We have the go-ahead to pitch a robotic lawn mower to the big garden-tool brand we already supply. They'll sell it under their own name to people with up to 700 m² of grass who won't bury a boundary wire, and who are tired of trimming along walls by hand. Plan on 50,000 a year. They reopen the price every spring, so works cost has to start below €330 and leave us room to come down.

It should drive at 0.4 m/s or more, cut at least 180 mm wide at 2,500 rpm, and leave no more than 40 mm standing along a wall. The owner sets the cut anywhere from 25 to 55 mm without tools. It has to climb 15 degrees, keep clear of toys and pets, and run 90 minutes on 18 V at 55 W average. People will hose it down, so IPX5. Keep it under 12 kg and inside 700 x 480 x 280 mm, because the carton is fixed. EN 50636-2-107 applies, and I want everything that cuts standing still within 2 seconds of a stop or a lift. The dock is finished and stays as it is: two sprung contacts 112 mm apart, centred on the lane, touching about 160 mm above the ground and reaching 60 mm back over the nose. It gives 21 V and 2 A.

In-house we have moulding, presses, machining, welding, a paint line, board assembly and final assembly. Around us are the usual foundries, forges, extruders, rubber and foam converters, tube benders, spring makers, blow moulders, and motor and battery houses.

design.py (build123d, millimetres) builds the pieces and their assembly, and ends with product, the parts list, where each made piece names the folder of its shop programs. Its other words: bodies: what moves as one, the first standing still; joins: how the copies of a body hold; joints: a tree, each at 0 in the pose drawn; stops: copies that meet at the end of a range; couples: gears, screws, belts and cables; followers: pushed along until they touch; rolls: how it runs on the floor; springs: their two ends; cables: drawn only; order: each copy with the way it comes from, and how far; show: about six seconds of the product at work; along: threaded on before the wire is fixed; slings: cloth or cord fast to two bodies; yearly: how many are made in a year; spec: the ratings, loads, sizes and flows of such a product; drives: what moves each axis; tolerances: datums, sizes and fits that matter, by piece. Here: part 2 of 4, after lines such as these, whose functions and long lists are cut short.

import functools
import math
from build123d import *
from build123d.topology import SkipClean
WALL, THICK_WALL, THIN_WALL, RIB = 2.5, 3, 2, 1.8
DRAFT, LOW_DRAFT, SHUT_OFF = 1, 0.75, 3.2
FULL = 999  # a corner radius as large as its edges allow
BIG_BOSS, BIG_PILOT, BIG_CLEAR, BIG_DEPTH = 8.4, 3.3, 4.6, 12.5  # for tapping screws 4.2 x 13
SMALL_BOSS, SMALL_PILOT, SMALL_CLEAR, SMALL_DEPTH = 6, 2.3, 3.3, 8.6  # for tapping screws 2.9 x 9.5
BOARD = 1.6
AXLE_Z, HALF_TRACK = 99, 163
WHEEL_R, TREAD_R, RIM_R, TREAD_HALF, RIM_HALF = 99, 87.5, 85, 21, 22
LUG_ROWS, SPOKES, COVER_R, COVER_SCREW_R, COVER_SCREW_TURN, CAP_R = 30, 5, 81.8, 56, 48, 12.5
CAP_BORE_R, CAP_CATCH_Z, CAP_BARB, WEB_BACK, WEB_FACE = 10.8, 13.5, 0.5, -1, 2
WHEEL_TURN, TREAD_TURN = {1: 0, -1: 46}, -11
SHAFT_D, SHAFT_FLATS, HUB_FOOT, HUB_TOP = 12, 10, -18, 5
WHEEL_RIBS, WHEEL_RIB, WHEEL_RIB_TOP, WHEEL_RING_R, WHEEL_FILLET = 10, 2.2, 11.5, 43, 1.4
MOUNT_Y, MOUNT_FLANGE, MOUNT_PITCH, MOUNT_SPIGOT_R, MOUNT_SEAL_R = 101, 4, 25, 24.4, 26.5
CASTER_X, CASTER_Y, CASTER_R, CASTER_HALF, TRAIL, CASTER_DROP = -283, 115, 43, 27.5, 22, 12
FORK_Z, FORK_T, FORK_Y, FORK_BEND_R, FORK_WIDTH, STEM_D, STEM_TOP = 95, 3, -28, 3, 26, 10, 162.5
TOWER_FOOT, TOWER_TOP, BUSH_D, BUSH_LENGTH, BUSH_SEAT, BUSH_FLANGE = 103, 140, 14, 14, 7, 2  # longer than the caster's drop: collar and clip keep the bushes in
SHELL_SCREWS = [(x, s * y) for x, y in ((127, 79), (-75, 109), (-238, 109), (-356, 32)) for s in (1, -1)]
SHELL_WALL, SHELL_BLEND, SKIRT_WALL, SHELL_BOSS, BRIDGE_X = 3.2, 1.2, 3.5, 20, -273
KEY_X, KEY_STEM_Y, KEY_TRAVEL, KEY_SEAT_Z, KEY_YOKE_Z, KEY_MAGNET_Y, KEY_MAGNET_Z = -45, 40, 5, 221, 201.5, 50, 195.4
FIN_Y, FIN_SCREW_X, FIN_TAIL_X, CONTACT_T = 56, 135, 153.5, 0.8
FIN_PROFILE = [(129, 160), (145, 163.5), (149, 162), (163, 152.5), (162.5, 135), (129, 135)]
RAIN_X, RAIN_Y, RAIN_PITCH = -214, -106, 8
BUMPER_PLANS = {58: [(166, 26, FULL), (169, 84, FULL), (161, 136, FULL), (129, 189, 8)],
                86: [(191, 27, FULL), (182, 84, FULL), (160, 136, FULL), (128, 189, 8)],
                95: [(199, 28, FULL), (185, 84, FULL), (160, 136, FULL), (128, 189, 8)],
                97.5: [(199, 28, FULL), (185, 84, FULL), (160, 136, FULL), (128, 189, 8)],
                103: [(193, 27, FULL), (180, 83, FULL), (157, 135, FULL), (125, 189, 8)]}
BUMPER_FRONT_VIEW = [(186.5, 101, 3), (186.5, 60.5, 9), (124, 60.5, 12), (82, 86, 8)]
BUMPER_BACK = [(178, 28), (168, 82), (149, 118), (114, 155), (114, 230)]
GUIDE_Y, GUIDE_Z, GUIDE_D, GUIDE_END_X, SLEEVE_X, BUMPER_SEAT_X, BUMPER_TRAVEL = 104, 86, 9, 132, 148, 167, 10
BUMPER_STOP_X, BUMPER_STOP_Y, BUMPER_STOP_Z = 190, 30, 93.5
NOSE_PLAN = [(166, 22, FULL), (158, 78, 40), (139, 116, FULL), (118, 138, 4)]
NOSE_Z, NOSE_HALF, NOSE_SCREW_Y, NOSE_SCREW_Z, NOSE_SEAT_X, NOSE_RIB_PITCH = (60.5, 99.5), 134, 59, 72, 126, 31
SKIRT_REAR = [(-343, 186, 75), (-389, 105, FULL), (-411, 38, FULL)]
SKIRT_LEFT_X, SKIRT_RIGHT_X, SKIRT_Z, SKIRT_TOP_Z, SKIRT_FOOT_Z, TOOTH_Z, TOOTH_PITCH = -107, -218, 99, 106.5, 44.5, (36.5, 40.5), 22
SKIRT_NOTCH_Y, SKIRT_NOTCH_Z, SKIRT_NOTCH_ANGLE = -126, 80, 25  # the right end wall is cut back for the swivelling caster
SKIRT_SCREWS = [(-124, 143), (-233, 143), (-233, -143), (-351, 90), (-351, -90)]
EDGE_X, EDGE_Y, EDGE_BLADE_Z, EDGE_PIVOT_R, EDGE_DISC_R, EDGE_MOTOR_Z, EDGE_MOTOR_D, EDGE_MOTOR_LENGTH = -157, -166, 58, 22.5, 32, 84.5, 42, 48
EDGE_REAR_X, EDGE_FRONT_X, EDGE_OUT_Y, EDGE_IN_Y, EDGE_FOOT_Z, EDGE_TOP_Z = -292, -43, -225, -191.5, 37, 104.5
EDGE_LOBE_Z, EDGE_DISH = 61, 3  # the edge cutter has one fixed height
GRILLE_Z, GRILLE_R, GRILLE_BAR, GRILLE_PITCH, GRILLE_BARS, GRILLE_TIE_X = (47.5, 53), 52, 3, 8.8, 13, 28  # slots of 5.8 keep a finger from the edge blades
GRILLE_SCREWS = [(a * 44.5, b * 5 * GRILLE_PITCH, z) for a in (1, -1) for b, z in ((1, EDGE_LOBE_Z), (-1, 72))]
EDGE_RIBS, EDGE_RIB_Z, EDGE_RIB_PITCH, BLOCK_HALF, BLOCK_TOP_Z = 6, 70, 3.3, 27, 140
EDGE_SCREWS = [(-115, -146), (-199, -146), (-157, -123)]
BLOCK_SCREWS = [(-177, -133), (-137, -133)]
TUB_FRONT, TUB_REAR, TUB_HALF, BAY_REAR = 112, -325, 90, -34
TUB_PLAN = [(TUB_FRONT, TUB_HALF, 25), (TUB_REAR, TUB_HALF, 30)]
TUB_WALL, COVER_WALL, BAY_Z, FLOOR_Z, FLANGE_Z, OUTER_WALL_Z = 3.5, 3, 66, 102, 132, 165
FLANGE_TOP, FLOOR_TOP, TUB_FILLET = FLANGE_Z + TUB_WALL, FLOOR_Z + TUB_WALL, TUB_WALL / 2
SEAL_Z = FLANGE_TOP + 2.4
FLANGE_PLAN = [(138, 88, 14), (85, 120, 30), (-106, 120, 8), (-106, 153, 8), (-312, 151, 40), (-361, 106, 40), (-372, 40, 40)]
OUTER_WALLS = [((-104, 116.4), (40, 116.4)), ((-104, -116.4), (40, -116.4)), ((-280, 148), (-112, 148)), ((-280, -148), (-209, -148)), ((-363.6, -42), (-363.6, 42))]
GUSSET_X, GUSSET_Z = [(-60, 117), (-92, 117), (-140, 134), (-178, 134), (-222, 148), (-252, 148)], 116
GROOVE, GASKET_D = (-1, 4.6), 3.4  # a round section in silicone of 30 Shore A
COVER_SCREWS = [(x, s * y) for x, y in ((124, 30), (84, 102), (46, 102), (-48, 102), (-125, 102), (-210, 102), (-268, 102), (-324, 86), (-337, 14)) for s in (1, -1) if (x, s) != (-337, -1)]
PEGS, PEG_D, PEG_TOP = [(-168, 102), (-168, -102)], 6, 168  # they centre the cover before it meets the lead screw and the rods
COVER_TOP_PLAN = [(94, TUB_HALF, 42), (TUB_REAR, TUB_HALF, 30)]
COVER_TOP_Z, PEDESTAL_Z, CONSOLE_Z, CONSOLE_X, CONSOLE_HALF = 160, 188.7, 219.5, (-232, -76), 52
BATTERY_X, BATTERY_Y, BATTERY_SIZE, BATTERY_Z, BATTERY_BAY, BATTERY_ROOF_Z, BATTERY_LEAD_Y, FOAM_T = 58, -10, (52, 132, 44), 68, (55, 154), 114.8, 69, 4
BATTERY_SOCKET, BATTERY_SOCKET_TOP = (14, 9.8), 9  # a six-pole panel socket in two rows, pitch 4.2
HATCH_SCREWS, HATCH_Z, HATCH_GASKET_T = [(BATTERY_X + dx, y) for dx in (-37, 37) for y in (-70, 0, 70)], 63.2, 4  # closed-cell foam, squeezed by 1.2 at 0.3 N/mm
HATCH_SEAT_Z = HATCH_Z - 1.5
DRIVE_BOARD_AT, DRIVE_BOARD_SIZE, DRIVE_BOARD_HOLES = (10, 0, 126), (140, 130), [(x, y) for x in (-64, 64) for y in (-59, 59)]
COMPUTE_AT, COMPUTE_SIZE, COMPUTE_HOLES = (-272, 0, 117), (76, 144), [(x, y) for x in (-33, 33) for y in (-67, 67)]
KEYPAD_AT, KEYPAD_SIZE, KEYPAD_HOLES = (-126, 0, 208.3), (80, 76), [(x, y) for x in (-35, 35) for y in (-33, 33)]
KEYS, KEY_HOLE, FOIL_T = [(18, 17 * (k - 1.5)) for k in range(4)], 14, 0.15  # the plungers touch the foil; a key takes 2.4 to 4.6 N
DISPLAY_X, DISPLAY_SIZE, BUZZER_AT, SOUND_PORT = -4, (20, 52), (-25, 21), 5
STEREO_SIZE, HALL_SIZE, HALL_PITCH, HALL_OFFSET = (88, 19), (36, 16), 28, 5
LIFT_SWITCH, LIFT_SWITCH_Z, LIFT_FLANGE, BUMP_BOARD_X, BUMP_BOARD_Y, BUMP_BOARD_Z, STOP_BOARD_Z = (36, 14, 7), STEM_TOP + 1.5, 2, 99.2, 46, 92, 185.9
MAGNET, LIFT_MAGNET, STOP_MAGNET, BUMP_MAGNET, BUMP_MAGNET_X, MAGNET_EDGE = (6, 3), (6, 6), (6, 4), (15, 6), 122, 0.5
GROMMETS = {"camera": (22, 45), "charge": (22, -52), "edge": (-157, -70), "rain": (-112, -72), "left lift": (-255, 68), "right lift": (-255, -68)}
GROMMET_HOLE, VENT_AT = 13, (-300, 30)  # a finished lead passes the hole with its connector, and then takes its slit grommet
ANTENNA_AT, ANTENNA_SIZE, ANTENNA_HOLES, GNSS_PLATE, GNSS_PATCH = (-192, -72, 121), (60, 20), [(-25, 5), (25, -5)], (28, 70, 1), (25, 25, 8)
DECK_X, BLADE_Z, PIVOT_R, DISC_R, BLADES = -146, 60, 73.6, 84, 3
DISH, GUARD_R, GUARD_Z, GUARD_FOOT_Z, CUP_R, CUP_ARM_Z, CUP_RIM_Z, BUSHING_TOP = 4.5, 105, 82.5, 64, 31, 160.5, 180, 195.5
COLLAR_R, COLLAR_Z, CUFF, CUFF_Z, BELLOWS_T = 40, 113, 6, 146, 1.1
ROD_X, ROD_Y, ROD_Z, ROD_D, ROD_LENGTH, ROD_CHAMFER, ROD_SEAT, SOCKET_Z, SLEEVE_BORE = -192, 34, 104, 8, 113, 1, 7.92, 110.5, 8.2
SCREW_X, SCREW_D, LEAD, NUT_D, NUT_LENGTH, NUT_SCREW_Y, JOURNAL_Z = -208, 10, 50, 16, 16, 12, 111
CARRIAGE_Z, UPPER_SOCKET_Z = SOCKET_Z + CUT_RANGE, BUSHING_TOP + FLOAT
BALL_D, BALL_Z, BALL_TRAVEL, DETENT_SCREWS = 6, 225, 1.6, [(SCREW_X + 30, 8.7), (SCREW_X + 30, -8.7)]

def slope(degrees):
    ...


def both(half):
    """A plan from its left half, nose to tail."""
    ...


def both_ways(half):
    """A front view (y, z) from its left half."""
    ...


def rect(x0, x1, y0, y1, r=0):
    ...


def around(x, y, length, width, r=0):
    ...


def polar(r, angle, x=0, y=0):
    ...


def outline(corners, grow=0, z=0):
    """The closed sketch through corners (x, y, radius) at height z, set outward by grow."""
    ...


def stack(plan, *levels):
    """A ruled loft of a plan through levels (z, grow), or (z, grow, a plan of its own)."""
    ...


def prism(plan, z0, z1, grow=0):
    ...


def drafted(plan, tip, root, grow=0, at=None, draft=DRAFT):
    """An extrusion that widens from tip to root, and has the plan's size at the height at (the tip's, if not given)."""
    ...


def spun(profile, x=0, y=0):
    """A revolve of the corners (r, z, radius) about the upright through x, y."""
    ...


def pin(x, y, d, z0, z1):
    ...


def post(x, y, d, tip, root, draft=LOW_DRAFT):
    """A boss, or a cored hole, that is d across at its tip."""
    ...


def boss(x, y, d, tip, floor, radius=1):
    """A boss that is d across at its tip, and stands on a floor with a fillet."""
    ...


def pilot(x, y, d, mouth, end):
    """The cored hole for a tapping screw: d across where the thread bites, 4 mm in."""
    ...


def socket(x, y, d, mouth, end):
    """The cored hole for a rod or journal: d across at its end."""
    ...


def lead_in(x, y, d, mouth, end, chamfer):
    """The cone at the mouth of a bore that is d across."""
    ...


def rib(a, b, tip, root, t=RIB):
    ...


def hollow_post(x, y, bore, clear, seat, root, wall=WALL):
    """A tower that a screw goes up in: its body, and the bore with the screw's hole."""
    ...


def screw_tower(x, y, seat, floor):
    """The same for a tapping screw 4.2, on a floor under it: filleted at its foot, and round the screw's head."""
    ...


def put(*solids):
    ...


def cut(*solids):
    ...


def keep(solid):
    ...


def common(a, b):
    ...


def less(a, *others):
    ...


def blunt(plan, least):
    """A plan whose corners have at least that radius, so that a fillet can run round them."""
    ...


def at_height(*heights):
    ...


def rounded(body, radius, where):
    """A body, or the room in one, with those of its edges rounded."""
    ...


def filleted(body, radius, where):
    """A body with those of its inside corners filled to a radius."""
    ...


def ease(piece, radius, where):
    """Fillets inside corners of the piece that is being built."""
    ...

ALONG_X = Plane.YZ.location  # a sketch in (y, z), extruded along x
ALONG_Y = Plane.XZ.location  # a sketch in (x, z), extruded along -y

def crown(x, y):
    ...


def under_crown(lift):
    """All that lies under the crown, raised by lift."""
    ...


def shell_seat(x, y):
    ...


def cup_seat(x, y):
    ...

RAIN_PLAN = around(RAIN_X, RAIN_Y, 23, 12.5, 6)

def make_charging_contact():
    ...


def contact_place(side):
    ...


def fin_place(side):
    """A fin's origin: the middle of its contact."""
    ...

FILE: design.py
def fin_carrier():
    y = FIN_Y
    with BuildPart() as fin:
        put(drafted(rect(129, 163, y - 1.8, y + 1.8, 1.2), 165, 135))
        keep(ALONG_Y * prism([(x + (x > 160) * 2 - (x < 130) * 2, z) for x, z in FIN_PROFILE], -70, 70))
        put(common(prism(rect(127, 166, y - 5.5, y + 5.5, 5), 130, 175), under_crown(1.9)))
        cut(under_crown(0.25))
        seat = cup_seat(FIN_SCREW_X, y)
        put(common(post(FIN_SCREW_X, y, SMALL_BOSS, seat, 175), under_crown(1)))
        cut(pilot(FIN_SCREW_X, y, SMALL_PILOT, seat, seat + SMALL_DEPTH), contact_place(1) * make_charging_contact())
    return fin_place(1).inverse() * fin.part


def make_left_fin():
    with BuildPart() as fin:
        put(fin_carrier())
    return fin.part


def make_right_fin():
    with BuildPart() as fin:
        put(fin_carrier().mirror(Plane.XZ))
    return fin.part


RAIN_FLOOR_Z = round(crown(RAIN_X, RAIN_Y)) - 4
RAIN_PINS = [(RAIN_X + s * RAIN_PITCH / 2, RAIN_Y) for s in (1, -1)]


def make_rain_cup():
    with BuildPart() as cup:
        put(drafted(RAIN_PLAN, RAIN_FLOOR_Z - THIN_WALL, 240, at=229, draft=LOW_DRAFT), less(prism(RAIN_PLAN, 215, 240, 2), under_crown(0.15)))
        keep(under_crown(1.2))
        cut(drafted(RAIN_PLAN, RAIN_FLOOR_Z, 245, -2.4, draft=8))
        put(rib((RAIN_X, RAIN_Y - 4.6), (RAIN_X, RAIN_Y + 4.6), RAIN_FLOOR_Z + 1.8, RAIN_FLOOR_Z - 1, 1.2))  # a weir between the pins, which dew doesn't top
        put(*(post(x, y, 6, RAIN_FLOOR_Z - 5, RAIN_FLOOR_Z - 1) for x, y in RAIN_PINS))
        cut(*(pin(x, y, 2.95, 210, 230) for x, y in RAIN_PINS))
    return cup.part


def behind_bumper():
    return prism(both([*BUMPER_BACK, (60, BUMPER_BACK[-1][1])]), 20, 140)


def bumper_body(inset):
    front = stack(None, *((z, -inset, both([*plan, (90, plan[-1][1] + 6)])) for z, plan in BUMPER_PLANS.items()))
    return common(front, ALONG_X * drafted(both_ways(BUMPER_FRONT_VIEW), 205, 105, -inset, at=114, draft=0.7))


def make_bumper():
    with BuildPart() as bumper:
        put(bumper_body(0))
        cut(rounded(bumper_body(WALL), 1, lambda p: p.X > 118 and p.Z < GUIDE_Z), behind_bumper())
        inner = []  # guide posts with spring seats, and stop pads
        for s in (1, -1):
            inner += [post(s * GUIDE_Y, GUIDE_Z, GUIDE_D - 0.4, GUIDE_END_X, 180).fuse(rib((s * GUIDE_Y, GUIDE_Z - 6.5), (s * GUIDE_Y, GUIDE_Z + 6.5), BUMPER_SEAT_X, 180, 1.6)),
                      *(rib((s * BUMPER_STOP_Y + k, 86), (s * BUMPER_STOP_Y + k, 100), BUMPER_STOP_X, 200, 1.6) for k in (-4.5, 0, 4.5))]
        put(common(ALONG_X * Compound(inner), bumper_body(WALL / 2)))
        cut(*(ALONG_X * pilot(s * GUIDE_Y, GUIDE_Z, BIG_PILOT, GUIDE_END_X, 168) for s in (1, -1)))
    return bumper.part


def behind_nose():
    return [prism(rect(20, 80, -200, 200), 20, 140), prism(both([(TUB_FRONT + 0.5, TUB_HALF - 12, 4), (TUB_FRONT - 12, TUB_HALF + 1.5, 4), (30, TUB_HALF + 4)]), 20, 140)]


def nose_body(inset):
    front = prism(both([*NOSE_PLAN, (60, NOSE_PLAN[-1][1] + 6)]), 50, 110, -inset)
    return common(front, ALONG_X * drafted(rect(-NOSE_HALF, NOSE_HALF, *NOSE_Z, max(4, 2 * inset)), 175, 70, -inset, at=80, draft=LOW_DRAFT))


def make_nose_panel():
    with BuildPart() as nose:
        put(nose_body(0))
        ribs = Compound([rib((y, NOSE_Z[0] - 0.5), (y, NOSE_Z[0] + 5), 175, 70, 1.4) for y in (NOSE_RIB_PITCH * (k - 2.5) for k in range(6))])
        put(common(ALONG_X * ribs, prism(both([*NOSE_PLAN, (75, NOSE_PLAN[-1][1])]), 50, 110, 1.5)))
        cut(rounded(nose_body(WALL), WALL / 2, lambda p: p.X > 110))
        for s in (1, -1):
            tower, holes = hollow_post(s * NOSE_SCREW_Y, NOSE_SCREW_Z, 8.6, BIG_CLEAR, NOSE_SEAT_X, 170, 2.3)
            put(common(ALONG_X * tower.fuse(rib((s * NOSE_SCREW_Y, 62), (s * NOSE_SCREW_Y, 68), NOSE_SEAT_X + 1, 170, 3)), nose_body(WALL / 2)))
            put(ALONG_X * spun([(0, GUIDE_END_X), (6.9, GUIDE_END_X), (7.1, 144), (7, SLEEVE_X), (0, SLEEVE_X)], s * GUIDE_Y, GUIDE_Z))  # the bumper's guide
            put(ALONG_X * drafted(around(s * BUMPER_STOP_Y, BUMPER_STOP_Z, 13, 2.8, 0.8), BUMPER_STOP_X - BUMPER_TRAVEL, 163.5, draft=LOW_DRAFT))
            cut(*(ALONG_X * hole for hole in holes), ALONG_X * post(s * GUIDE_Y, GUIDE_Z, GUIDE_D + 0.7, GUIDE_END_X - 1, SLEEVE_X + 1))  # with play, so that a hit on one corner can swing the bumper 3 degrees
        cut(*behind_nose())
    return nose.part


def make_bumper_yoke():
    """A channel with a cup for each magnet."""
    end, (d, thick) = BUMP_MAGNET_X - GUIDE_END_X, BUMP_MAGNET
    length, floor, web = 2 * GUIDE_Y - 16, end + thick, end + thick + THIN_WALL
    cups = [post(s * BUMP_BOARD_Y, 0, d + 3.6, end, 0, DRAFT) for s in (1, -1)]
    channel = less(drafted(around(0, 0, length + 2, 9.7), -WALL, -8, draft=LOW_DRAFT), *cups)
    with BuildPart() as yoke:
        put(prism(around(0, 0, 2 * GUIDE_Y + 14, 14, 6.5), -WALL, 0), drafted(around(0, 0, length, 13.4), -7, -1, draft=LOW_DRAFT))
        cut(*(rounded(bay, THIN_WALL / 2, lambda p: p.Z > -7.5 and abs(p.X) < length / 2) for bay in channel.solids()))
        put(*cups)
        for s in (1, -1):
            cut(rounded(post(s * BUMP_BOARD_Y, 0, d + 0.1, floor, end - 1), MAGNET_EDGE, at_height(floor)), rounded(post(s * BUMP_BOARD_Y, 0, d - 0.6, web, 1), THIN_WALL / 2, at_height(web)),
                pin(s * GUIDE_Y, 0, BIG_CLEAR, -3, 1))
    return yoke.part


SKIRT_PLAN = [(SKIRT_LEFT_X, 100), (SKIRT_LEFT_X, SKIRT_REAR[0][1], 3), *both(SKIRT_REAR), (SKIRT_RIGHT_X, -SKIRT_REAR[0][1], 3), (SKIRT_RIGHT_X, -100)]


def skirt_wall(plan, inset):
    """The flanks with their sloping ledge."""
    ledge = [(x + (x < -300) * 17, y - math.copysign(17, y) * (abs(y) > 150), *r) for x, y, *r in plan]
    return stack(plan, (TOOTH_Z[0] - inset, 3.3 - inset), (SKIRT_Z - inset * 0.7, -inset), (SKIRT_TOP_Z - inset, -inset, ledge))


def skirt_bar(inset):
    return drafted(both([(-390, 76), (-411, 68, 6), (-421, 26, FULL)]), 70 - inset, TOOTH_Z[0] - inset, -inset, draft=1.5)


def skirt_scoop(inset):
    """The carrying grip."""
    return rounded(drafted(rect(-450, -380, -48, 48, 8), 73 - inset, 112, inset, draft=16), SKIRT_WALL / 2 + inset, at_height(73 - inset))


def skirt_room():
    """The room in the skirt, with round corners."""
    inset, radius = SKIRT_WALL, SKIRT_WALL / 2
    room = rounded(skirt_wall(both([(0, SKIRT_REAR[0][1]), *SKIRT_REAR]), inset), SKIRT_WALL, lambda p: p.Z > 90 and p.X < -30)
    room = rounded(less(room, skirt_scoop(inset)), radius, lambda p: p.X < -340 and p.Z > 60)
    ends = [ALONG_Y * prism([(x - inset + 3.6, 30), (x - inset - 0.4, 105), (20, 105), (20, 30)], -s * 100, -s * 220) for x, s in ((SKIRT_LEFT_X, 1), (SKIRT_RIGHT_X, -1))]
    room = rounded(less(room, *ends, prism(rect(-300, 20, -101, 101), 20, 120)), radius, lambda p: p.X > -300 and abs(p.Y) > 110 and p.Z > 40)
    return room.fuse(rounded(skirt_bar(inset), radius, lambda p: p.Z > 60 and p.X < -394))


def skirt_reliefs():
    """The opening for tub and casters, the raised foot of the flanks, the gaps between the teeth and the right caster's notch."""
    side = [(-60, SKIRT_FOOT_Z), (-315, SKIRT_FOOT_Z), (-327, TOOTH_Z[1]), (-345, TOOTH_Z[1]), (-347, 20), (-60, 20)]
    gaps = [ALONG_X * prism([(y - 7, TOOTH_Z[1]), (y + 7, TOOTH_Z[1]), (y + 9, 20), (y - 9, 20)], -470, -340) for y in (TOOTH_PITCH * (k - 7) for k in range(15))]
    notch = drafted(around(SKIRT_RIGHT_X, SKIRT_NOTCH_Y, 10, 10), SKIRT_NOTCH_Z, 20, draft=SKIRT_NOTCH_ANGLE)
    return [drafted(both([(-60, 133), (-316, 133, 12), (-337, 76, 12)]), SKIRT_TOP_Z + 1, 20, draft=3.5), ALONG_Y * prism(side, -240, 240), *gaps, notch]


def make_skirt():
    with BuildPart() as skirt:
        put(less(skirt_wall(SKIRT_PLAN, 0).fuse(skirt_bar(0)), skirt_scoop(0)))
        cut(skirt_room(), *skirt_reliefs(), *(pin(x, y, 11, 100, 110) for x, y in SHELL_SCREWS[-2:]))
        towers = [screw_tower(x, y, FLANGE_Z, SKIRT_TOP_Z) for x, y in SKIRT_SCREWS]
        put(*(tower for tower, _ in towers))
        cut(*(hole for _, holes in towers for hole in holes))
    return skirt.part


def edge_plan(ends=0, out=0):
    """The edge cutter's plan: the long outer bar, drawn in by ends and out, and the lobe round the disc."""
    bar = [(EDGE_REAR_X + ends, EDGE_IN_Y, 2), (EDGE_REAR_X + 19 + ends - out / 2, EDGE_OUT_Y + out, 12), (EDGE_FRONT_X - 13 - ends + out / 3, EDGE_OUT_Y + out, 12), (EDGE_FRONT_X - ends, EDGE_IN_Y, 2)]
    lobe = [(54, EDGE_IN_Y - EDGE_Y, 3), (54, 30, 14), (30, 54, 20), (-30, 54, 20), (-55, 30, 14), (-55, EDGE_IN_Y - EDGE_Y, 3)]
    return bar + [(EDGE_X + x, EDGE_Y + y, r) for x, y, r in lobe]


def edge_body(inset):
    return stack(edge_plan(), (EDGE_FOOT_Z - inset, 0.7 - inset), (88 - inset / 4, -inset),
                 (100 - inset * 0.8, -0.2 - inset, edge_plan(5, 5)), (EDGE_TOP_Z - inset, -0.3 - inset, edge_plan(9, 20)))


def edge_room():
    """The room in the housing: upright walls with round corners, under the slopes of the outer bar."""
    inset, roof, back = THICK_WALL, EDGE_TOP_Z - THICK_WALL, EDGE_IN_Y + 9
    plan = blunt(edge_plan()[:4], 1.7 * inset) + edge_plan()[4:]
    upright = rounded(drafted(plan, roof, EDGE_FOOT_Z - inset, -0.3 - inset, draft=0.85), inset / 2, at_height(roof))

    def hood(ends, out):
        a, b, c, d = edge_plan(ends, out)[:4]
        inward = lambda p, q: (p[0] + (p[0] - q[0]) * (back - p[1]) / (p[1] - q[1]), back)
        return [inward(a, b), b, c, inward(d, c)]
    slopes = stack(None, *((z, -0.2 - inset, hood(ends, out)) for z, ends, out in ((EDGE_FOOT_Z - inset - 1, -26, -26), (100 - inset * 0.8, 5, 5), (roof + 0.4, 9.4, 21.5))))
    slopes = rounded(slopes, inset / 2, lambda p: at_height(100 - inset * 0.8)(p) and p.Y < EDGE_IN_Y)
    return common(upright, slopes.fuse(prism(rect(EDGE_X - 60, EDGE_X + 60, EDGE_IN_Y, -100), 30, 110)))


def edge_relief():
    """Under the body the guard ends above the blades, so that the clippings leave."""
    return ALONG_X * prism([(EDGE_IN_Y + 3, 20), (EDGE_IN_Y + 5.7, EDGE_LOBE_Z), (-90, EDGE_LOBE_Z), (-90, 20)], -230, -90)


def make_edge_housing():
    bar = edge_plan()[:4]
    with BuildPart() as housing:
        put(edge_body(0))
        lip = stack(bar, (EDGE_FOOT_Z, 6), (EDGE_FOOT_Z + 3.2, 5.9), (EDGE_FOOT_Z + 4.2, 4.5)).fuse(stack(bar, (EDGE_FOOT_Z + 1, 0.65), (EDGE_FOOT_Z + 9, 0.45)))
        put(common(filleted(lip, THICK_WALL / 2, at_height(EDGE_FOOT_Z + 4.2)), prism(rect(-320, -20, -260, EDGE_IN_Y - 3), 30, 50)))
        put(common(stack(bar, (EDGE_FOOT_Z + 1, 2.2), (52, 1.9)), ALONG_X * prism([(-219, 39), (-219, 41), (EDGE_IN_Y - 4, 50), (EDGE_IN_Y - 3.5, 39)], -70, -20)))  # it rises on the front
        ribs = [stack(bar, (z - 1.3, -0.3), (z - 0.7, 1.4), (z + 0.7, 1.4), (z + 1.3, -0.3)) for z in (EDGE_RIB_Z + k * EDGE_RIB_PITCH for k in range(EDGE_RIBS))]
        put(common(Compound(ribs), prism([(-320, EDGE_IN_Y - 5), (-51, EDGE_IN_Y - 5), (-52, -240), (-320, -240)], 60, 95)))
        put(rib((EDGE_REAR_X + 4.2, EDGE_IN_Y - 1.5), (EDGE_REAR_X + 8.2, EDGE_IN_Y - 8.5), 106, 88, 2.4))  # the ear against the skirt
        cut(edge_room(), edge_relief())
        towers = [screw_tower(x, y, FLANGE_Z, EDGE_TOP_Z) for x, y in EDGE_SCREWS]
        well = boss(EDGE_X, EDGE_Y, EDGE_MOTOR_D + 8, EDGE_MOTOR_Z - THICK_WALL, EDGE_TOP_Z - THICK_WALL, THICK_WALL / 2)
        put(*(tower for tower, _ in towers), rounded(well, THICK_WALL, at_height(EDGE_MOTOR_Z - THICK_WALL)), *(boss(x, y, SMALL_BOSS, EDGE_TOP_Z - 10.5, EDGE_TOP_Z - THICK_WALL) for x, y in BLOCK_SCREWS))
        for x, y, z in ((EDGE_X + u, EDGE_Y + v, z) for u, v, z in GRILLE_SCREWS):  # the grille's bosses; the outer ones stand in walls that close the hollow bar
            if y < EDGE_Y:
                bulkhead = post(x, y, BIG_BOSS - 0.6, z, EDGE_TOP_Z).fuse(rib((x, EDGE_OUT_Y), (x, EDGE_IN_Y), z, EDGE_TOP_Z, 1.4))
                put(common(filleted(bulkhead, 1, lambda p: p.Z > z), edge_body(WALL / 2)))
            else:
                put(post(x, y, BIG_BOSS, z + BIG_DEPTH + 2, z))
            cut(pilot(x, y, BIG_PILOT, z, EDGE_TOP_Z - 5 if y < EDGE_Y else z + BIG_DEPTH))
        cut(*(hole for _, holes in towers for hole in holes), rounded(post(EDGE_X, EDGE_Y, EDGE_MOTOR_D + 3, EDGE_MOTOR_Z, EDGE_TOP_Z + 1), 1.4, at_height(EDGE_MOTOR_Z)),
            *(Pos(EDGE_X, EDGE_Y) * hole for hole in motor_holes(EDGE_MOTOR_Z - THICK_WALL)),
            *(pilot(x, y, SMALL_PILOT, EDGE_TOP_Z, EDGE_TOP_Z - SMALL_DEPTH) for x, y in BLOCK_SCREWS))
    return housing.part


def make_edge_guard():
    """A grille under the edge disc, with its origin on the disc's axis: the grass combs through bars whose ends rise round the blades."""
    (low, high), half, top = GRILLE_Z, GRILLE_BAR / 2, EDGE_LOBE_Z - 0.4
    lanes = [GRILLE_PITCH * (k - (GRILLE_BARS - 1) / 2) for k in range(GRILLE_BARS)]
    upright = lambda plan, tip: drafted(plan, tip, low, at=low, draft=LOW_DRAFT)
    with BuildPart() as guard:
        for y in lanes[1:-1]:
            clear = math.sqrt(GRILLE_R ** 2 - max(abs(y) - half, 0) ** 2)
            end = GRILLE_SCREWS[0][0] if y in (lanes[1], lanes[-2]) else clear + 5
            put(upright(rect(-end, end, y - half, y + half), top))
            cut(drafted(around(0, y, 2 * clear, GRILLE_PITCH), high, EDGE_LOBE_Z))
        put(*(upright(around(0, y, 48, GRILLE_BAR), top) for y in (lanes[0], lanes[-1])),
            *(upright(around(x, 0, GRILLE_BAR, 2 * lanes[-1 if abs(x) < GRILLE_TIE_X else -2]), high - 1) for x in (-GRILLE_TIE_X, -12, 12, GRILLE_TIE_X)))
        towers = [hollow_post(x, y, 8.8, BIG_CLEAR, z, low) for x, y, z in GRILLE_SCREWS]
        put(*(tower for tower, _ in towers), *(upright(around(x - math.copysign(2, x), y - math.copysign(7, y), GRILLE_BAR, 3), top - 0.4) for x, y, _ in GRILLE_SCREWS))  # each tower is tied to the next bar
        cut(*(hole for _, holes in towers for hole in holes))
    return guard.part


BLOCK_GROMMET = (EDGE_X, EDGE_Y + 8)


def make_edge_motor_cover():
    plan = around(EDGE_X, EDGE_Y, 2 * BLOCK_HALF, 2 * BLOCK_HALF, 7)
    hood = lambda inset: stack(blunt(plan, 3.5 * inset), (EDGE_TOP_Z - inset, -inset), (BLOCK_TOP_Z - 9 - inset / 3, -0.7 - inset), (BLOCK_TOP_Z - inset, -6.5 - inset / 2))
    foot = [(EDGE_X - 42, EDGE_Y - 29.5, 10), (EDGE_X + 29.5, EDGE_Y - 29.5, 8), (EDGE_X + 29.5, EDGE_Y + 38, 5), (EDGE_X + 12, EDGE_Y + 38, 3), (EDGE_X + 9, EDGE_Y + 30, 3),
            (EDGE_X - 9, EDGE_Y + 30, 3), (EDGE_X - 12, EDGE_Y + 38, 3), (EDGE_X - 29.5, EDGE_Y + 38, 5), (EDGE_X - 29.5, EDGE_Y + 2, 5), (EDGE_X - 42, EDGE_Y - 6, 8)]
    with BuildPart() as cover:
        put(hood(0), prism(foot, EDGE_TOP_Z, EDGE_TOP_Z + THIN_WALL))
        ease(cover, THIN_WALL / 2, at_height(EDGE_TOP_Z + THIN_WALL))
        cut(rounded(hood(COVER_WALL), COVER_WALL / 2, at_height(BLOCK_TOP_Z - COVER_WALL)), pin(*BLOCK_GROMMET, GROMMET_HOLE, 130, 145), *(pin(x, y, SMALL_CLEAR, 100, 110) for x, y in BLOCK_SCREWS))
    return cover.part


# ================================================================ drive wheels (own axis z, outward; origin in the tread's middle)
def flatted(d, across, z0, z1, draft=0):
    """A shaft end with two flats, or its socket."""
    grow = slope(draft) * abs(z1 - z0)
    round_part = spun([(0, z0), (d / 2, z0), (d / 2 + grow, z1), (0, z1)])
    return common(round_part, stack(around(0, 0, 2 * d, across), (z0, 0), (z1, grow)))


COVER_SCREWS_ROUND = [polar(COVER_SCREW_R, COVER_SCREW_TURN + k * 360 / SPOKES) for k in range(SPOKES)]


def wheel_pocket(profile):
    """The room between two ribs, with round corners: profile (r, z) runs from its mouth to the web and back."""
    mouth, half = profile[0][1], 180 / WHEEL_RIBS
    sector = Rot(Z=-half) * Solid.revolve(Plane.XZ * Face(outline(profile)), 2 * half, Axis.Z)
    between = ALONG_X * prism(both_ways([(WHEEL_RIB / 2 + slope(LOW_DRAFT) * (abs(mouth) - 1 - abs(z)), z) for z in (1.1 * mouth, 0)]), 0, RIM_R)
    return rounded(less(sector, *(Rot(Z=s * half) * between for s in (1, -1))), WHEEL_FILLET, lambda p: abs(p.Z - mouth) > 0.01)

@functools.cache
def make_wheel_body():
    """A web with ribs on both sides, and a ring on the inner one."""
    bore = lambda z: RIM_R - 3 + 0.3 * (abs(z) - WEB_FACE) / (RIM_HALF - WEB_FACE)
    inner, outer, ring = HUB_FOOT - 1, WHEEL_RIB_TOP + 1, WHEEL_RING_R + WHEEL_RIB
    pockets = [wheel_pocket(profile) for profile in (
        [(9.2, inner), (9.4, WEB_BACK), (WHEEL_RING_R - 0.2, WEB_BACK), (WHEEL_RING_R, inner)], [(ring, inner), (ring + 0.2, WEB_BACK), (bore(WEB_BACK), WEB_BACK), (bore(inner), inner)],
        [(9.2, outer), (9.4, WEB_FACE), (bore(WEB_FACE), WEB_FACE), (bore(outer), outer)])]
    with BuildPart() as wheel:
        put(spun([(0, HUB_FOOT), (bore(HUB_FOOT), HUB_FOOT), (bore(RIM_HALF), -RIM_HALF), (RIM_R - 0.25, -RIM_HALF), (RIM_R, 0), (RIM_R - 0.25, RIM_HALF), (bore(RIM_HALF), RIM_HALF),
                  (bore(WHEEL_RIB_TOP), WHEEL_RIB_TOP), (16, WHEEL_RIB_TOP), (15.8, HUB_TOP, WHEEL_FILLET), (0, HUB_TOP)]))
        cut(*(Rot(Z=COVER_SCREW_TURN + k * 360 / WHEEL_RIBS) * pocket for k in range(WHEEL_RIBS) for pocket in pockets))
        put(*(Rot(Z=a) * prism(rect(RIM_R - 1, RIM_R + 1.2, -6, 6), -1.4, 1.4) for a in range(0, 360, 36)))  # keys for the tread
        cut(flatted(SHAFT_D + 0.1, SHAFT_FLATS + 0.1, HUB_FOOT - 1, HUB_TOP - 3), pin(0, 0, 5.5, 0, 6), *(pin(x, y, SMALL_CLEAR, WEB_BACK - 1, WEB_FACE + 1) for x, y in COVER_SCREWS_ROUND))
    return wheel.part


def lug(foot, tip, tip_r=WHEEL_R, wide=(10, 4.6)):
    """A lug on the x axis, from its foot's to its tip's span along the wheel's axis."""
    return ALONG_X * stack(None, *((r, 0, rect(-w / 2, w / 2, *sorted(span))) for r, w, span in ((TREAD_R - 1.2, wide[0], foot), (tip_r, wide[1], tip))))


def make_tread():
    pitch = 360 / LUG_ROWS
    with BuildPart() as tread:
        put(spun([(RIM_R - 1, -TREAD_HALF), (TREAD_R, -TREAD_HALF), (TREAD_R + 1, -8), (TREAD_R + 1, 8), (TREAD_R, TREAD_HALF), (RIM_R - 1, TREAD_HALF)]))
        shoulder = [lug((s * 8, s * 20.8), (s * 12.5, s * 17.5)) for s in (1, -1)]
        middle = lug((-15, 15), (-12.5, 12.5)).cut(ALONG_X * stack(None, (WHEEL_R - 5.5, 0, around(0, 0, 20, 8)), (WHEEL_R + 1, 0, around(0, 0, 20, 12))))
        put(*(Rot(Z=k * pitch) * part for k in range(LUG_ROWS) for part in (shoulder if k % 2 else [middle])))
        cut(Rot(Z=-TREAD_TURN) * make_wheel_body())
    return tread.part


POCKET_MOUTH = [(-20, 73.5, 3), (6, 78, FULL), (31, 70.5, 3), (17.5, 17, 2), (-10, 21.5, 2)]
POCKET_FLOOR = [(-7, 69, 2), (9, 70.5, FULL), (26, 66.5, 2), (15, 22, 2), (-1, 26, 2)]
POCKET_STEP = [(11.5, 68.5, 1.5), (22.5, 65.5, 1.5), (13, 25, 1.5), (7, 26, 1.5)]
COVER_TOP, DOME_TOP, COVER_HUB_R, SPOKE_RIB = 24, 22.8, 21.5, [(17, 10.5), (32.2, 70.5)]


def make_wheel_cover():
    """A low dome with a round hub, five stepped pockets, and a rib along one side of each."""
    dome = lambda low: [(COVER_HUB_R - low / 2, COVER_TOP - low), (COVER_HUB_R + 1.2 - low / 2, DOME_TOP - low), (55, DOME_TOP - 0.4 - low, FULL)]
    hub = spun([(0, 10), (COVER_HUB_R + 3.6, 10), (COVER_HUB_R + 1.6, COVER_TOP + 2), (0, COVER_TOP + 2)])
    flanks = lambda g: stack(None, (17 - g, 0.7 * g, POCKET_FLOOR), (COVER_TOP + 0.2 - g, g / 2, POCKET_MOUTH), (COVER_TOP + 1, g / 2 + 0.3, POCKET_MOUTH))
    lower = lambda g: rounded(drafted(POCKET_STEP, 14.5 - g, 18, 0.8 * g - 0.6, draft=12), 0.8 + g / 2, at_height(14.5 - g))
    pocket = less(rounded(flanks(0), THIN_WALL / 2, at_height(17)).fuse(lower(0)), hub)
    behind = filleted(flanks(THIN_WALL).fuse(lower(THIN_WALL)), 0.8, at_height(17 - THIN_WALL))
    under_dome = lambda low: spun([(0, 0), (COVER_R - 1, 0), (COVER_R - 1, RIM_HALF - 0.2 - low), *dome(low)[::-1], (0, COVER_TOP - low)])
    turns, seat, ceiling = [Rot(Z=k * 360 / SPOKES) for k in range(SPOKES)], COVER_TOP - THIN_WALL, DOME_TOP - THIN_WALL
    with BuildPart() as cover:
        put(spun([(CAP_R, COVER_TOP), *dome(0), (COVER_R - 0.1, RIM_HALF - 0.3), (COVER_R, 14), (COVER_R - 1.8, 14), (COVER_R - 2.1, RIM_HALF - 2.2, 1.2), dome(THIN_WALL)[-1],
                  (CAP_R + 2.5, ceiling), (CAP_R + 2.5, CAP_CATCH_Z), (CAP_BORE_R, CAP_CATCH_Z), (CAP_BORE_R + 0.12, seat), (CAP_R, seat, 0.3)]))
        back, spoke = common(behind, under_dome(1)), less(common(rib(*SPOKE_RIB, COVER_TOP + 1, 15, 2.2), spun([(0, 0), (COVER_R, 0), (COVER_R, DOME_TOP - 0.6), (0, COVER_TOP + 0.3)])), under_dome(0.5))
        put(*(turn * back for turn in turns), *(post(x, y, SMALL_BOSS - 0.3, WEB_FACE, DOME_TOP - 2) for x, y in COVER_SCREWS_ROUND))
        ease(cover, 0.8, lambda p: math.hypot(p.X, p.Y) > CAP_R + 3 and p.Z < ceiling + 0.1)
        put(*(turn * spoke for turn in turns))
        cut(spun([(CAP_BORE_R + 1.85, 10), (COVER_HUB_R + 3.6 - THIN_WALL, 10), (COVER_HUB_R + 2.1 - THIN_WALL, seat, 1), (CAP_R + 2, seat, 1), (CAP_R + 2, seat - THIN_WALL), (CAP_BORE_R + 2, seat - THIN_WALL, 1)]),
            *(turn * pocket for turn in turns), *(pilot(x, y, SMALL_PILOT, WEB_FACE, 19.5) for x, y in COVER_SCREWS_ROUND))
    return cover.part


def make_hub_cap():
    """A disc on two snap legs, whose barbs slope both ways so that it can be prised out."""
    seat, leg, barb_z = COVER_TOP - THIN_WALL, CAP_BORE_R - 0.05, CAP_CATCH_Z - 0.4
    with BuildPart() as cap:
        put(spun([(0, seat), (CAP_R - 0.4, seat), (CAP_R - 0.4, COVER_TOP - 0.5), (CAP_R - 0.9, COVER_TOP), (0, COVER_TOP)]))
        ring = spun([(leg - 1.3, seat + 1), (leg - 1.1, barb_z - 2), (leg - 0.3, barb_z - 2), (CAP_BORE_R + CAP_BARB, barb_z), (leg, CAP_CATCH_Z), (leg, seat + 1)])
        put(common(ring, drafted(around(0, 0, 30, 6), barb_z - 3, seat + 2)))
    return cap.part


# ================================================================ casters
ROLLER_HUB = CASTER_HALF - 1.5 - BUSH_FLANGE


def make_caster_half():
    """Half a hollow roller about z, with the seat for its bush; two are welded rim to rim."""
    seat, hub_end = BUSH_D / 2, ROLLER_HUB
    with BuildPart() as half:
        put(spun([(seat + 0.5, 0), (seat + 2.3, 0), (seat + 2.8, hub_end - THICK_WALL, 1), (22.5, hub_end - THICK_WALL), (23.5, CASTER_HALF - THICK_WALL), (CASTER_R - 3.5, CASTER_HALF - THICK_WALL, 9.5),
                  (CASTER_R - THICK_WALL, 0), (CASTER_R, 0), (CASTER_R - 0.5, CASTER_HALF, 12.5), (20.5, CASTER_HALF), (20, hub_end), (seat, hub_end), (seat, hub_end - BUSH_SEAT), (seat + 0.2, hub_end - BUSH_SEAT)]))
        within = spun([(0, 0), (CASTER_R - 1.5, 0), (CASTER_R - 2, CASTER_HALF - 2, 11), (22, CASTER_HALF - 2), (21.5, hub_end - 1), (0, hub_end - 1)])
        seam = lambda play, z0, z1, side: common(spun(rect(CASTER_R - 2 - play, CASTER_R - 1 + play, z0, z1)), prism(rect(-50, 50, side * (3 - play), side * 50), -5, 5))
        put(seam(0, -1.2, 0.5, 1))  # a tongue on half the rim and a groove on the other
        cut(seam(0.05, -1, 1.2, -1))
        put(common(Compound([rib(polar(seat + 1.4, a), polar(CASTER_R, a), 2, CASTER_HALF, 1.5) for a in range(0, 360, 60)]), within))
    return half.part


def make_caster_fork():
    """A bent bracket: its top leg takes the stem at the origin, its upright leg the axle."""
    inner, half = FORK_BEND_R, FORK_WIDTH / 2
    with BuildPart() as fork:
        put(ALONG_X * prism([(20, FORK_Z), (FORK_Y, FORK_Z, inner), (FORK_Y, 20), (FORK_Y - FORK_T, 20), (FORK_Y - FORK_T, FORK_Z + FORK_T, inner + FORK_T), (20, FORK_Z + FORK_T)], -50, 20))
        keep(prism(rect(-50, half, -50, FORK_Y + inner + 1), 10, 110).fuse(prism(FORK_TOP, 80, 110)))
        keep(ALONG_Y * prism([*FORK_SIDE, (-half, 110), (half, 110)], -30, 50))
        cut(pin(0, 0, 6.4, 90, 100), ALONG_Y * pin(-TRAIL, CASTER_R, 6.4, 20, 40))
    return fork.part


FORK_TOP = [(-FORK_WIDTH / 2, FORK_Y), (FORK_WIDTH / 2, FORK_Y), (FORK_WIDTH / 2, 12, 10), (-FORK_WIDTH / 2, 12, 10)]
FORK_SIDE = [(FORK_WIDTH / 2, FORK_Z - 12, 10), (-TRAIL + 5, CASTER_R - 13, 9), (-TRAIL - 17, CASTER_R - 9, 9), (-FORK_WIDTH / 2, FORK_Z - 10, 10)]
STEM_R, COLLAR_T, CLIP_Z, TAP_DEPTH = STEM_D / 2 - 0.05, TOWER_FOOT - BUSH_FLANGE - FORK_Z - FORK_T, TOWER_TOP + BUSH_FLANGE + CASTER_DROP, 12
STEM_LENGTH, AXLE_LENGTH = STEM_TOP - FORK_Z - FORK_T, CASTER_HALF - 1.1 - FORK_Y


def tapped(d, mouth, end):
    """A blind tapped hole on the axis, with the drill's room beyond the thread."""
    way, core = math.copysign(1, end - mouth), 0.42 * d
    return spun([(0, mouth - way), (d / 2, mouth - way), (d / 2, end), (core, end), (core, end + way * 2.5), (0, end + way * (2.5 + 0.6 * core))])


def make_caster_stem():
    groove, pocket_r, pocket_z = CLIP_Z - FORK_Z - FORK_T, LIFT_MAGNET[0] / 2 + 0.05, STEM_LENGTH - LIFT_MAGNET[1]
    with BuildPart() as stem:
        put(spun([(0, 0), (8, 0), (8, COLLAR_T), (STEM_R, COLLAR_T), (STEM_R, groove), (4, groove), (4, groove + 1.1), (STEM_R, groove + 1.1),
                  (STEM_R, STEM_LENGTH - 0.5), (STEM_R - 0.5, STEM_LENGTH), (pocket_r, STEM_LENGTH), (pocket_r, pocket_z), (0, pocket_z)]))
        cut(tapped(6, 0, TAP_DEPTH))
    return stem.part


def make_caster_axle():
    with BuildPart() as axle:
        put(spun([(0, 0), (STEM_R - 0.5, 0), (STEM_R, 0.5), (STEM_R, AXLE_LENGTH), (8, AXLE_LENGTH), (8, AXLE_LENGTH + 1.2), (7, AXLE_LENGTH + 2.2), (0, AXLE_LENGTH + 2.2)]))
        cut(tapped(6, 0, TAP_DEPTH))
    return axle.part


def make_caster_bush():
    bore, seat = STEM_D / 2 + 0.1, BUSH_D / 2 + 0.04
    with BuildPart() as bush:
        put(spun([(bore + 0.4, -BUSH_FLANGE), (9, -BUSH_FLANGE), (9, 0), (seat, 0), (seat, BUSH_SEAT), (seat - 0.3, BUSH_LENGTH), (bore + 0.2, BUSH_LENGTH),
                  (bore, BUSH_SEAT - BUSH_FLANGE + 0.4), (bore, 0.4 - BUSH_FLANGE)]))
    return bush.part


# ================================================================ chassis, all
CASTERS = [(CASTER_X, CASTER_Y), (CASTER_X, -CASTER_Y)]
RODS = [(ROD_X, ROD_Y), (ROD_X, -ROD_Y)]
MOUNT_SCREWS = [(a * MOUNT_PITCH, b * MOUNT_PITCH) for a in (1, -1) for b in (1, -1)]
BATTERY_PLAN = around(BATTERY_X, 0, *BATTERY_BAY, 3)


def shifted(points, at):
    return [(at[0] + x, at[1] + y) for x, y in points]


LIFT_POSTS = [(x + s * HALL_PITCH / 2, y) for x, y in CASTERS for s in (1, -1)]
BUMP_POSTS = [(BUMP_BOARD_X, a * BUMP_BOARD_Y + b * HALL_PITCH / 2) for a in (1, -1) for b in (1, -1)]
STOP_POSTS = [(KEY_X + b * HALL_PITCH / 2, a * (KEY_MAGNET_Y - HALL_OFFSET)) for a in (1, -1) for b in (1, -1)]


def side_place(side, y=0):
    """On the drive axle, z outward."""
    return Plane(origin=(0, side * y, AXLE_Z), x_dir=(-side, 0, 0), z_dir=(0, side, 0)).location


def band(inner, outer, z0, z1):
    """A ring that follows the tub's rim."""
    return less(prism(both(TUB_PLAN), z0, z1, outer), prism(both(TUB_PLAN), z0 - 1, z1 + 1, inner))


def tub_body(inset):
    """A deep bay in front for motors and battery, and a raised floor behind it over the cutting disc."""
    top, radius = FLANGE_TOP + inset, TUB_FILLET + TUB_WALL - inset
    trough = drafted(both(TUB_PLAN), BAY_Z + inset, top, -inset, at=FLANGE_Z)
    step = [(BAY_REAR + inset + 1, 50), (BAY_REAR + inset, FLOOR_Z + inset, 3 + inset), (-400, FLOOR_Z + inset), (-400, 50)]
    return rounded(less(trough, ALONG_Y * prism(step, -120, 120)), radius, lambda p: p.Z < top - 1)


def battery_bay(grow):
    return rounded(drafted(BATTERY_PLAN, BATTERY_ROOF_Z + grow, BAY_Z + (1 if grow else -1), grow, at=BAY_Z), TUB_FILLET + grow, at_height(BATTERY_ROOF_Z + grow))


def make_tub():
    tower_r, seat_r = BUSH_D / 2 + 2.4, BUSH_D / 2
    roof_top = BATTERY_ROOF_Z + TUB_WALL
    board_posts = [*((x, y, DRIVE_BOARD_AT[2], roof_top if x > 0 else FLOOR_TOP) for x, y in shifted(DRIVE_BOARD_HOLES, DRIVE_BOARD_AT)),
                   *((x, y, at[2], FLOOR_TOP) for holes, at in ((COMPUTE_HOLES, COMPUTE_AT), (ANTENNA_HOLES, ANTENNA_AT)) for x, y in shifted(holes, at)),
                   *((x, y, BUMP_BOARD_Z, BAY_Z + TUB_WALL) for x, y in BUMP_POSTS), *((x, y, LIFT_SWITCH_Z, FLANGE_TOP) for x, y in LIFT_POSTS)]
    towers = [screw_tower(x, y, shell_seat(x, y), FLANGE_TOP) for x, y in SHELL_SCREWS]
    with BuildPart() as tub:
        put(tub_body(0), less(prism(both(FLANGE_PLAN), FLANGE_Z, FLANGE_TOP), prism(around(EDGE_X, EDGE_Y, 2 * BLOCK_HALF + 6, 2 * BLOCK_HALF + 6, 6), 120, 140)))
        ease(tub, TUB_FILLET, at_height(FLANGE_Z))
        put(*(side_place(side) * post(0, 0, 2 * MOUNT_SPIGOT_R + 8.6, MOUNT_Y, TUB_HALF - 2) for side in (1, -1)))  # the seats of the wheel drives
        ease(tub, TUB_FILLET, lambda p: p.Z < FLANGE_Z)
        put(*(spun([(0, TOWER_FOOT), (tower_r, TOWER_FOOT), (tower_r + 0.3, FLANGE_Z + 1), (tower_r, TOWER_TOP), (0, TOWER_TOP)], x, y) for x, y in CASTERS))
        ease(tub, WALL / 2, at_height(FLANGE_Z))
        put(prism(both(TUB_PLAN), FLANGE_TOP - 1, SEAL_Z, GROOVE[1] + 2), *(rib(a, b, OUTER_WALL_Z, FLANGE_TOP - 1, WALL) for a, b in OUTER_WALLS))
        ease(tub, WALL / 2, at_height(FLANGE_TOP))
        cut(rounded(band(*GROOVE, FLANGE_TOP, SEAL_Z + 1), 0.5, at_height(FLANGE_TOP)))
        put(*(rib((x, s * (TUB_HALF - 2)), (x, s * y), GUSSET_Z, FLANGE_Z + 1) for x, y in GUSSET_X for s in (1, -1)),
            *(rib((x, math.copysign(TUB_HALF - 2, y)), (x, y), TOWER_FOOT + 3, FLANGE_Z + 1, 2.2) for x, y in CASTERS),
            *(rib((TUB_REAR + 2, y), (-366, y), GUSSET_Z, FLANGE_Z + 1) for y in (-45, 0, 45)))
        for side in (1, -1):  # the bosses for the wheel drives, and for the nose panel
            put(*(side_place(side) * post(x, y, BIG_BOSS, MOUNT_Y, TUB_HALF - 3) for x, y in MOUNT_SCREWS), ALONG_X * post(side * NOSE_SCREW_Y, NOSE_SCREW_Z, BIG_BOSS, NOSE_SEAT_X, TUB_FRONT - 3.5))
        cut(tub_body(TUB_WALL))
        put(battery_bay(TUB_WALL))
        ease(tub, TUB_FILLET, lambda p: at_height(BAY_Z + TUB_WALL)(p) and abs(p.Y) < TUB_HALF - TUB_WALL and p.X < TUB_FRONT - TUB_WALL)
        put(post(DECK_X, 0, 2 * COLLAR_R, COLLAR_Z, FLOOR_TOP - 1))
        ease(tub, 1.4, at_height(FLOOR_TOP))  # it ends under the bellows' cuff
        put(*(rib((x, -TUB_HALF + 2), (x, TUB_HALF - 2), FLOOR_TOP + 5, FLOOR_TOP - 1) for x in (-68, -96, -228, -290)))
        ease(tub, TUB_WALL / 4, at_height(FLOOR_TOP))
        put(*(tower for tower, _ in towers), *(boss(x, y, SMALL_BOSS, top, root) for x, y, top, root in board_posts),
            *(post(x, y, BIG_BOSS, SEAL_Z - BIG_DEPTH - 2, SEAL_Z) for x, y in COVER_SCREWS),
            *(boss(x, y, BIG_BOSS, FLANGE_Z + BIG_DEPTH + 2, FLANGE_TOP) for x, y in SKIRT_SCREWS + EDGE_SCREWS),
            *(post(x, y, BIG_BOSS, BAY_Z + BIG_DEPTH + 1, BAY_Z + 1) for x, y in HATCH_SCREWS),
            *(spun([(0, FLANGE_TOP - 1), (PEG_D / 2, FLANGE_TOP - 1), (PEG_D / 2 - 0.2, PEG_TOP - 14), (1.2, PEG_TOP, 0.8), (0, PEG_TOP)], x, y) for x, y in PEGS),
            boss(SCREW_X, 0, 12, JOURNAL_Z, FLOOR_TOP), *(boss(x, y, ROD_D + 5, SOCKET_Z, FLOOR_TOP) for x, y in RODS))
        cut(battery_bay(0))
        put(rib((BATTERY_X - 28.5, BATTERY_Y + BATTERY_SIZE[1] / 2 + 1.6), (BATTERY_X + 28.5, BATTERY_Y + BATTERY_SIZE[1] / 2 + 1.6), 100, BATTERY_ROOF_Z + 1))
        cut(*(hole for _, holes in towers for hole in holes), *(pilot(x, y, SMALL_PILOT, top, top - SMALL_DEPTH) for x, y, top, _ in board_posts),
            *(pilot(x, y, BIG_PILOT, SEAL_Z, SEAL_Z - BIG_DEPTH) for x, y in COVER_SCREWS),
            *(pilot(x, y, BIG_PILOT, FLANGE_Z, FLANGE_Z + BIG_DEPTH) for x, y in SKIRT_SCREWS + EDGE_SCREWS),
            *(pilot(x, y, BIG_PILOT, BAY_Z, BAY_Z + BIG_DEPTH - 1.5) for x, y in HATCH_SCREWS),
            *(spun([(0, 90), (seat_r, 90), (seat_r, TOWER_FOOT + BUSH_LENGTH + 0.5), (seat_r - 0.4, TOWER_FOOT + BUSH_LENGTH + 0.5), (seat_r - 0.7, TOWER_TOP - BUSH_LENGTH - 0.5),
                    (seat_r, TOWER_TOP - BUSH_LENGTH - 0.5), (seat_r, 150), (0, 150)], x, y) for x, y in CASTERS),
            post(DECK_X, 0, 2 * (COLLAR_R - THICK_WALL), COLLAR_Z + 1, FLOOR_Z - 1), socket(SCREW_X, 0, 6.25, JOURNAL_Z, FLOOR_TOP), *(pin(x, y, ROD_SEAT, ROD_Z, SOCKET_Z + 1).fuse(lead_in(x, y, ROD_SEAT, SOCKET_Z, ROD_Z, 0.4)) for x, y in RODS),
            drafted(around(BATTERY_X, BATTERY_LEAD_Y, *BATTERY_SOCKET), BATTERY_ROOF_Z - 1, roof_top + 1, 0.1))
        for side in (1, -1):
            cut(side_place(side) * post(0, 0, 2 * MOUNT_SPIGOT_R + 0.3, TUB_HALF - 5, MOUNT_Y + 1).fuse(lead_in(0, 0, 2 * MOUNT_SPIGOT_R + 0.7, MOUNT_Y, TUB_HALF, 0.4)),
                *(side_place(side) * pilot(x, y, BIG_PILOT, MOUNT_Y, MOUNT_Y - 10.5) for x, y in MOUNT_SCREWS),
                ALONG_X * pilot(side * NOSE_SCREW_Y, NOSE_SCREW_Z, BIG_PILOT, NOSE_SEAT_X, NOSE_SEAT_X - BIG_DEPTH))
    return tub.part


def make_tub_gasket():
    path = outline(both(TUB_PLAN), GROOVE[0] + GASKET_D / 2, GASKET_D / 2)
    with BuildPart() as gasket:
        with BuildSketch(Plane(path @ 0, x_dir=(0, 0, 1), z_dir=path % 0)):
            Circle(GASKET_D / 2)
        sweep(path=path)
    return gasket.part


def cover_body(inset):
    """A low lid with the console under the top panel's window, and the pedestal under the stop key."""
    low = stack(both(TUB_PLAN), (SEAL_Z - inset, -inset), (SEAL_Z + 5, -0.1 - inset), (COVER_TOP_Z - inset, -2 - inset * 0.7, both(COVER_TOP_PLAN)))
    console = drafted(rect(*CONSOLE_X, -CONSOLE_HALF, CONSOLE_HALF, 24), CONSOLE_Z - inset, COVER_TOP_Z - 4, -inset)
    pedestal = drafted(rect(CONSOLE_X[1] - 14, KEY_X + 24, -KEY_MAGNET_Y - 9, KEY_MAGNET_Y + 9, 6), PEDESTAL_Z - min(inset, THIN_WALL), COVER_TOP_Z - 4, -inset)
    roofs = at_height(COVER_TOP_Z - inset, CONSOLE_Z - inset, PEDESTAL_Z - min(inset, THIN_WALL))
    low, console, pedestal = (rounded(body, 1.5 * COVER_WALL - inset, roofs) for body in (low, console, pedestal))
    return filleted(low.fuse(console, pedestal), COVER_WALL / 2, lambda p: p.Z > COVER_TOP_Z - inset - 1)


def make_inner_cover():
    roof, keypad = CONSOLE_Z - COVER_WALL, shifted(KEYPAD_HOLES, KEYPAD_AT)
    inward = lambda x, y: (max(TUB_REAR + 30, min(TUB_FRONT - 25, x)), max(30 - TUB_HALF, min(TUB_HALF - 30, y)))
    ears = [Pos(x, y) * Rot(Z=math.degrees(math.atan2(inward(x, y)[1] - y, inward(x, y)[0] - x))) * prism([(-5.5, -5.5, 5), (10, -5.5), (10, 5.5), (-5.5, 5.5, 5)], SEAL_Z, SEAL_Z + COVER_WALL) for x, y in COVER_SCREWS + PEGS]
    rod_end = ROD_Z + ROD_LENGTH + 0.6  # one rod's seat is round, the other's a slot that takes up the scatter of their distance
    rod_seats = [socket(*RODS[0], ROD_D + 0.1, UPPER_SOCKET_Z, rod_end), drafted(around(*RODS[1], ROD_D + 0.1, ROD_D + 0.9, FULL), rod_end, UPPER_SOCKET_Z - 1, draft=LOW_DRAFT)]
    with BuildPart() as cover:
        put(cover_body(0), prism(both(TUB_PLAN), SEAL_Z, SEAL_Z + COVER_WALL, GROOVE[1] + 2))
        ease(cover, COVER_WALL / 2, at_height(SEAL_Z + COVER_WALL))
        put(*ears)
        cut(cover_body(COVER_WALL))
        put(*(post(x, y, ROD_D + 5, UPPER_SOCKET_Z, roof + 1) for x, y in RODS), post(SCREW_X, 0, 14.4, UPPER_SOCKET_Z, roof + 1),
            *(post(x, y, SMALL_BOSS, KEYPAD_AT[2] + BOARD, roof + 1) for x, y in keypad), *(post(x, y, SMALL_BOSS, CONSOLE_Z - 10.5, roof + 1) for x, y in DETENT_SCREWS),
            *(rib((CONSOLE_X[0] + 1.5, y), (SCREW_X - 8, y), CUP_ARM_Z, roof + 1, 1.4) for y in (20, -20)))  # the carriage's upper stops
        ease(cover, COVER_WALL / 4, at_height(roof))
        put(*(boss(x, y, SMALL_BOSS, tip, root) for x, y in STOP_POSTS for tip, root in ((STOP_BOARD_Z, PEDESTAL_Z - THIN_WALL), (STOP_BOARD_Z + SMALL_DEPTH + 1.8, PEDESTAL_Z))))
        cut(*(pin(x, y, BIG_CLEAR, SEAL_Z - 1, SEAL_Z + 4) for x, y in COVER_SCREWS), pin(*PEGS[0], PEG_D + 0.2, SEAL_Z - 1, SEAL_Z + 4), prism(around(*PEGS[1], PEG_D + 0.2, PEG_D + 1.4, FULL), SEAL_Z - 1, SEAL_Z + 4),
            *(seat.fuse(lead_in(x, y, ROD_D + 0.3, UPPER_SOCKET_Z, roof, 1)) for seat, (x, y) in zip(rod_seats, RODS)),
            socket(SCREW_X, 0, 8.25, UPPER_SOCKET_Z, CONSOLE_Z).fuse(lead_in(SCREW_X, 0, 8.5, UPPER_SOCKET_Z, roof, 0.4)), pin(SCREW_X, 0, 11.2, CONSOLE_Z - 2.4, CONSOLE_Z + 1),
            *(pilot(x, y, SMALL_PILOT, KEYPAD_AT[2] + BOARD, KEYPAD_AT[2] + BOARD + SMALL_DEPTH - 0.2) for x, y in keypad), *(pilot(x, y, SMALL_PILOT, CONSOLE_Z, CONSOLE_Z - SMALL_DEPTH) for x, y in DETENT_SCREWS),
            *(pilot(x, y, SMALL_PILOT, STOP_BOARD_Z, STOP_BOARD_Z + SMALL_DEPTH) for x, y in STOP_POSTS),
            *(pin(x, y, GROMMET_HOLE, COVER_TOP_Z - 4, COVER_TOP_Z + 1) for x, y in GROMMETS.values()), pin(*VENT_AT, 5, COVER_TOP_Z - 4, COVER_TOP_Z + 1),
            pin(*shifted([BUZZER_AT], KEYPAD_AT)[0], SOUND_PORT, roof - 1, CONSOLE_Z + 1),
            *(pin(x, y, KEY_HOLE, roof - 1, CONSOLE_Z + 1) for x, y in shifted(KEYS, KEYPAD_AT)), prism(around(KEYPAD_AT[0] + DISPLAY_X, 0, *DISPLAY_SIZE, 2), roof - 1, CONSOLE_Z + 1))
    return cover.part


def make_keypad_foil():
    with BuildPart() as foil:
        put(prism(around(0, 0, *KEYPAD_SIZE, 8), 0, FOIL_T))
        cut(pin(*BUZZER_AT, SOUND_PORT, -1, 1))
    return foil.part


def make_battery_hatch():
    with BuildPart() as hatch:
        put(prism(BATTERY_PLAN, HATCH_Z - WALL, HATCH_Z, 5.5), *(prism(around(x, y, 13, 13, 6), HATCH_Z - WALL, HATCH_Z) for x, y in HATCH_SCREWS))
        put(*(pin(x, y, 9.6, HATCH_Z, BAY_Z) for x, y in HATCH_SCREWS),
            less(drafted(BATTERY_PLAN, BATTERY_Z, HATCH_Z, -0.5), drafted(BATTERY_PLAN, HATCH_Z - 1, BATTERY_Z + 1, -2.3)),
            *(rib((BATTERY_X - 26, y), (BATTERY_X + 26, y), BATTERY_Z, HATCH_Z - 1, 1.5) for y in (-50, -25, 0, 25, 50)))
        cut(*(pin(x, y, d, HATCH_Z - 4, top) for x, y in HATCH_SCREWS for d, top in ((BIG_CLEAR, BAY_Z + 1), (8.6, HATCH_SEAT_Z))))
    return hatch.part


def make_hatch_gasket():
    with BuildPart() as gasket:
        put(prism(around(0, 0, *BATTERY_BAY, 3), 0, HATCH_GASKET_T, 4.4))
        cut(prism(around(0, 0, *BATTERY_BAY, 3), -1, HATCH_GASKET_T + 1))
    return gasket.part


def make_battery_pad():
    with BuildPart() as pad:
        put(prism(around(0, 0, 40, 110, 4), 0, FOAM_T))
    return pad.part
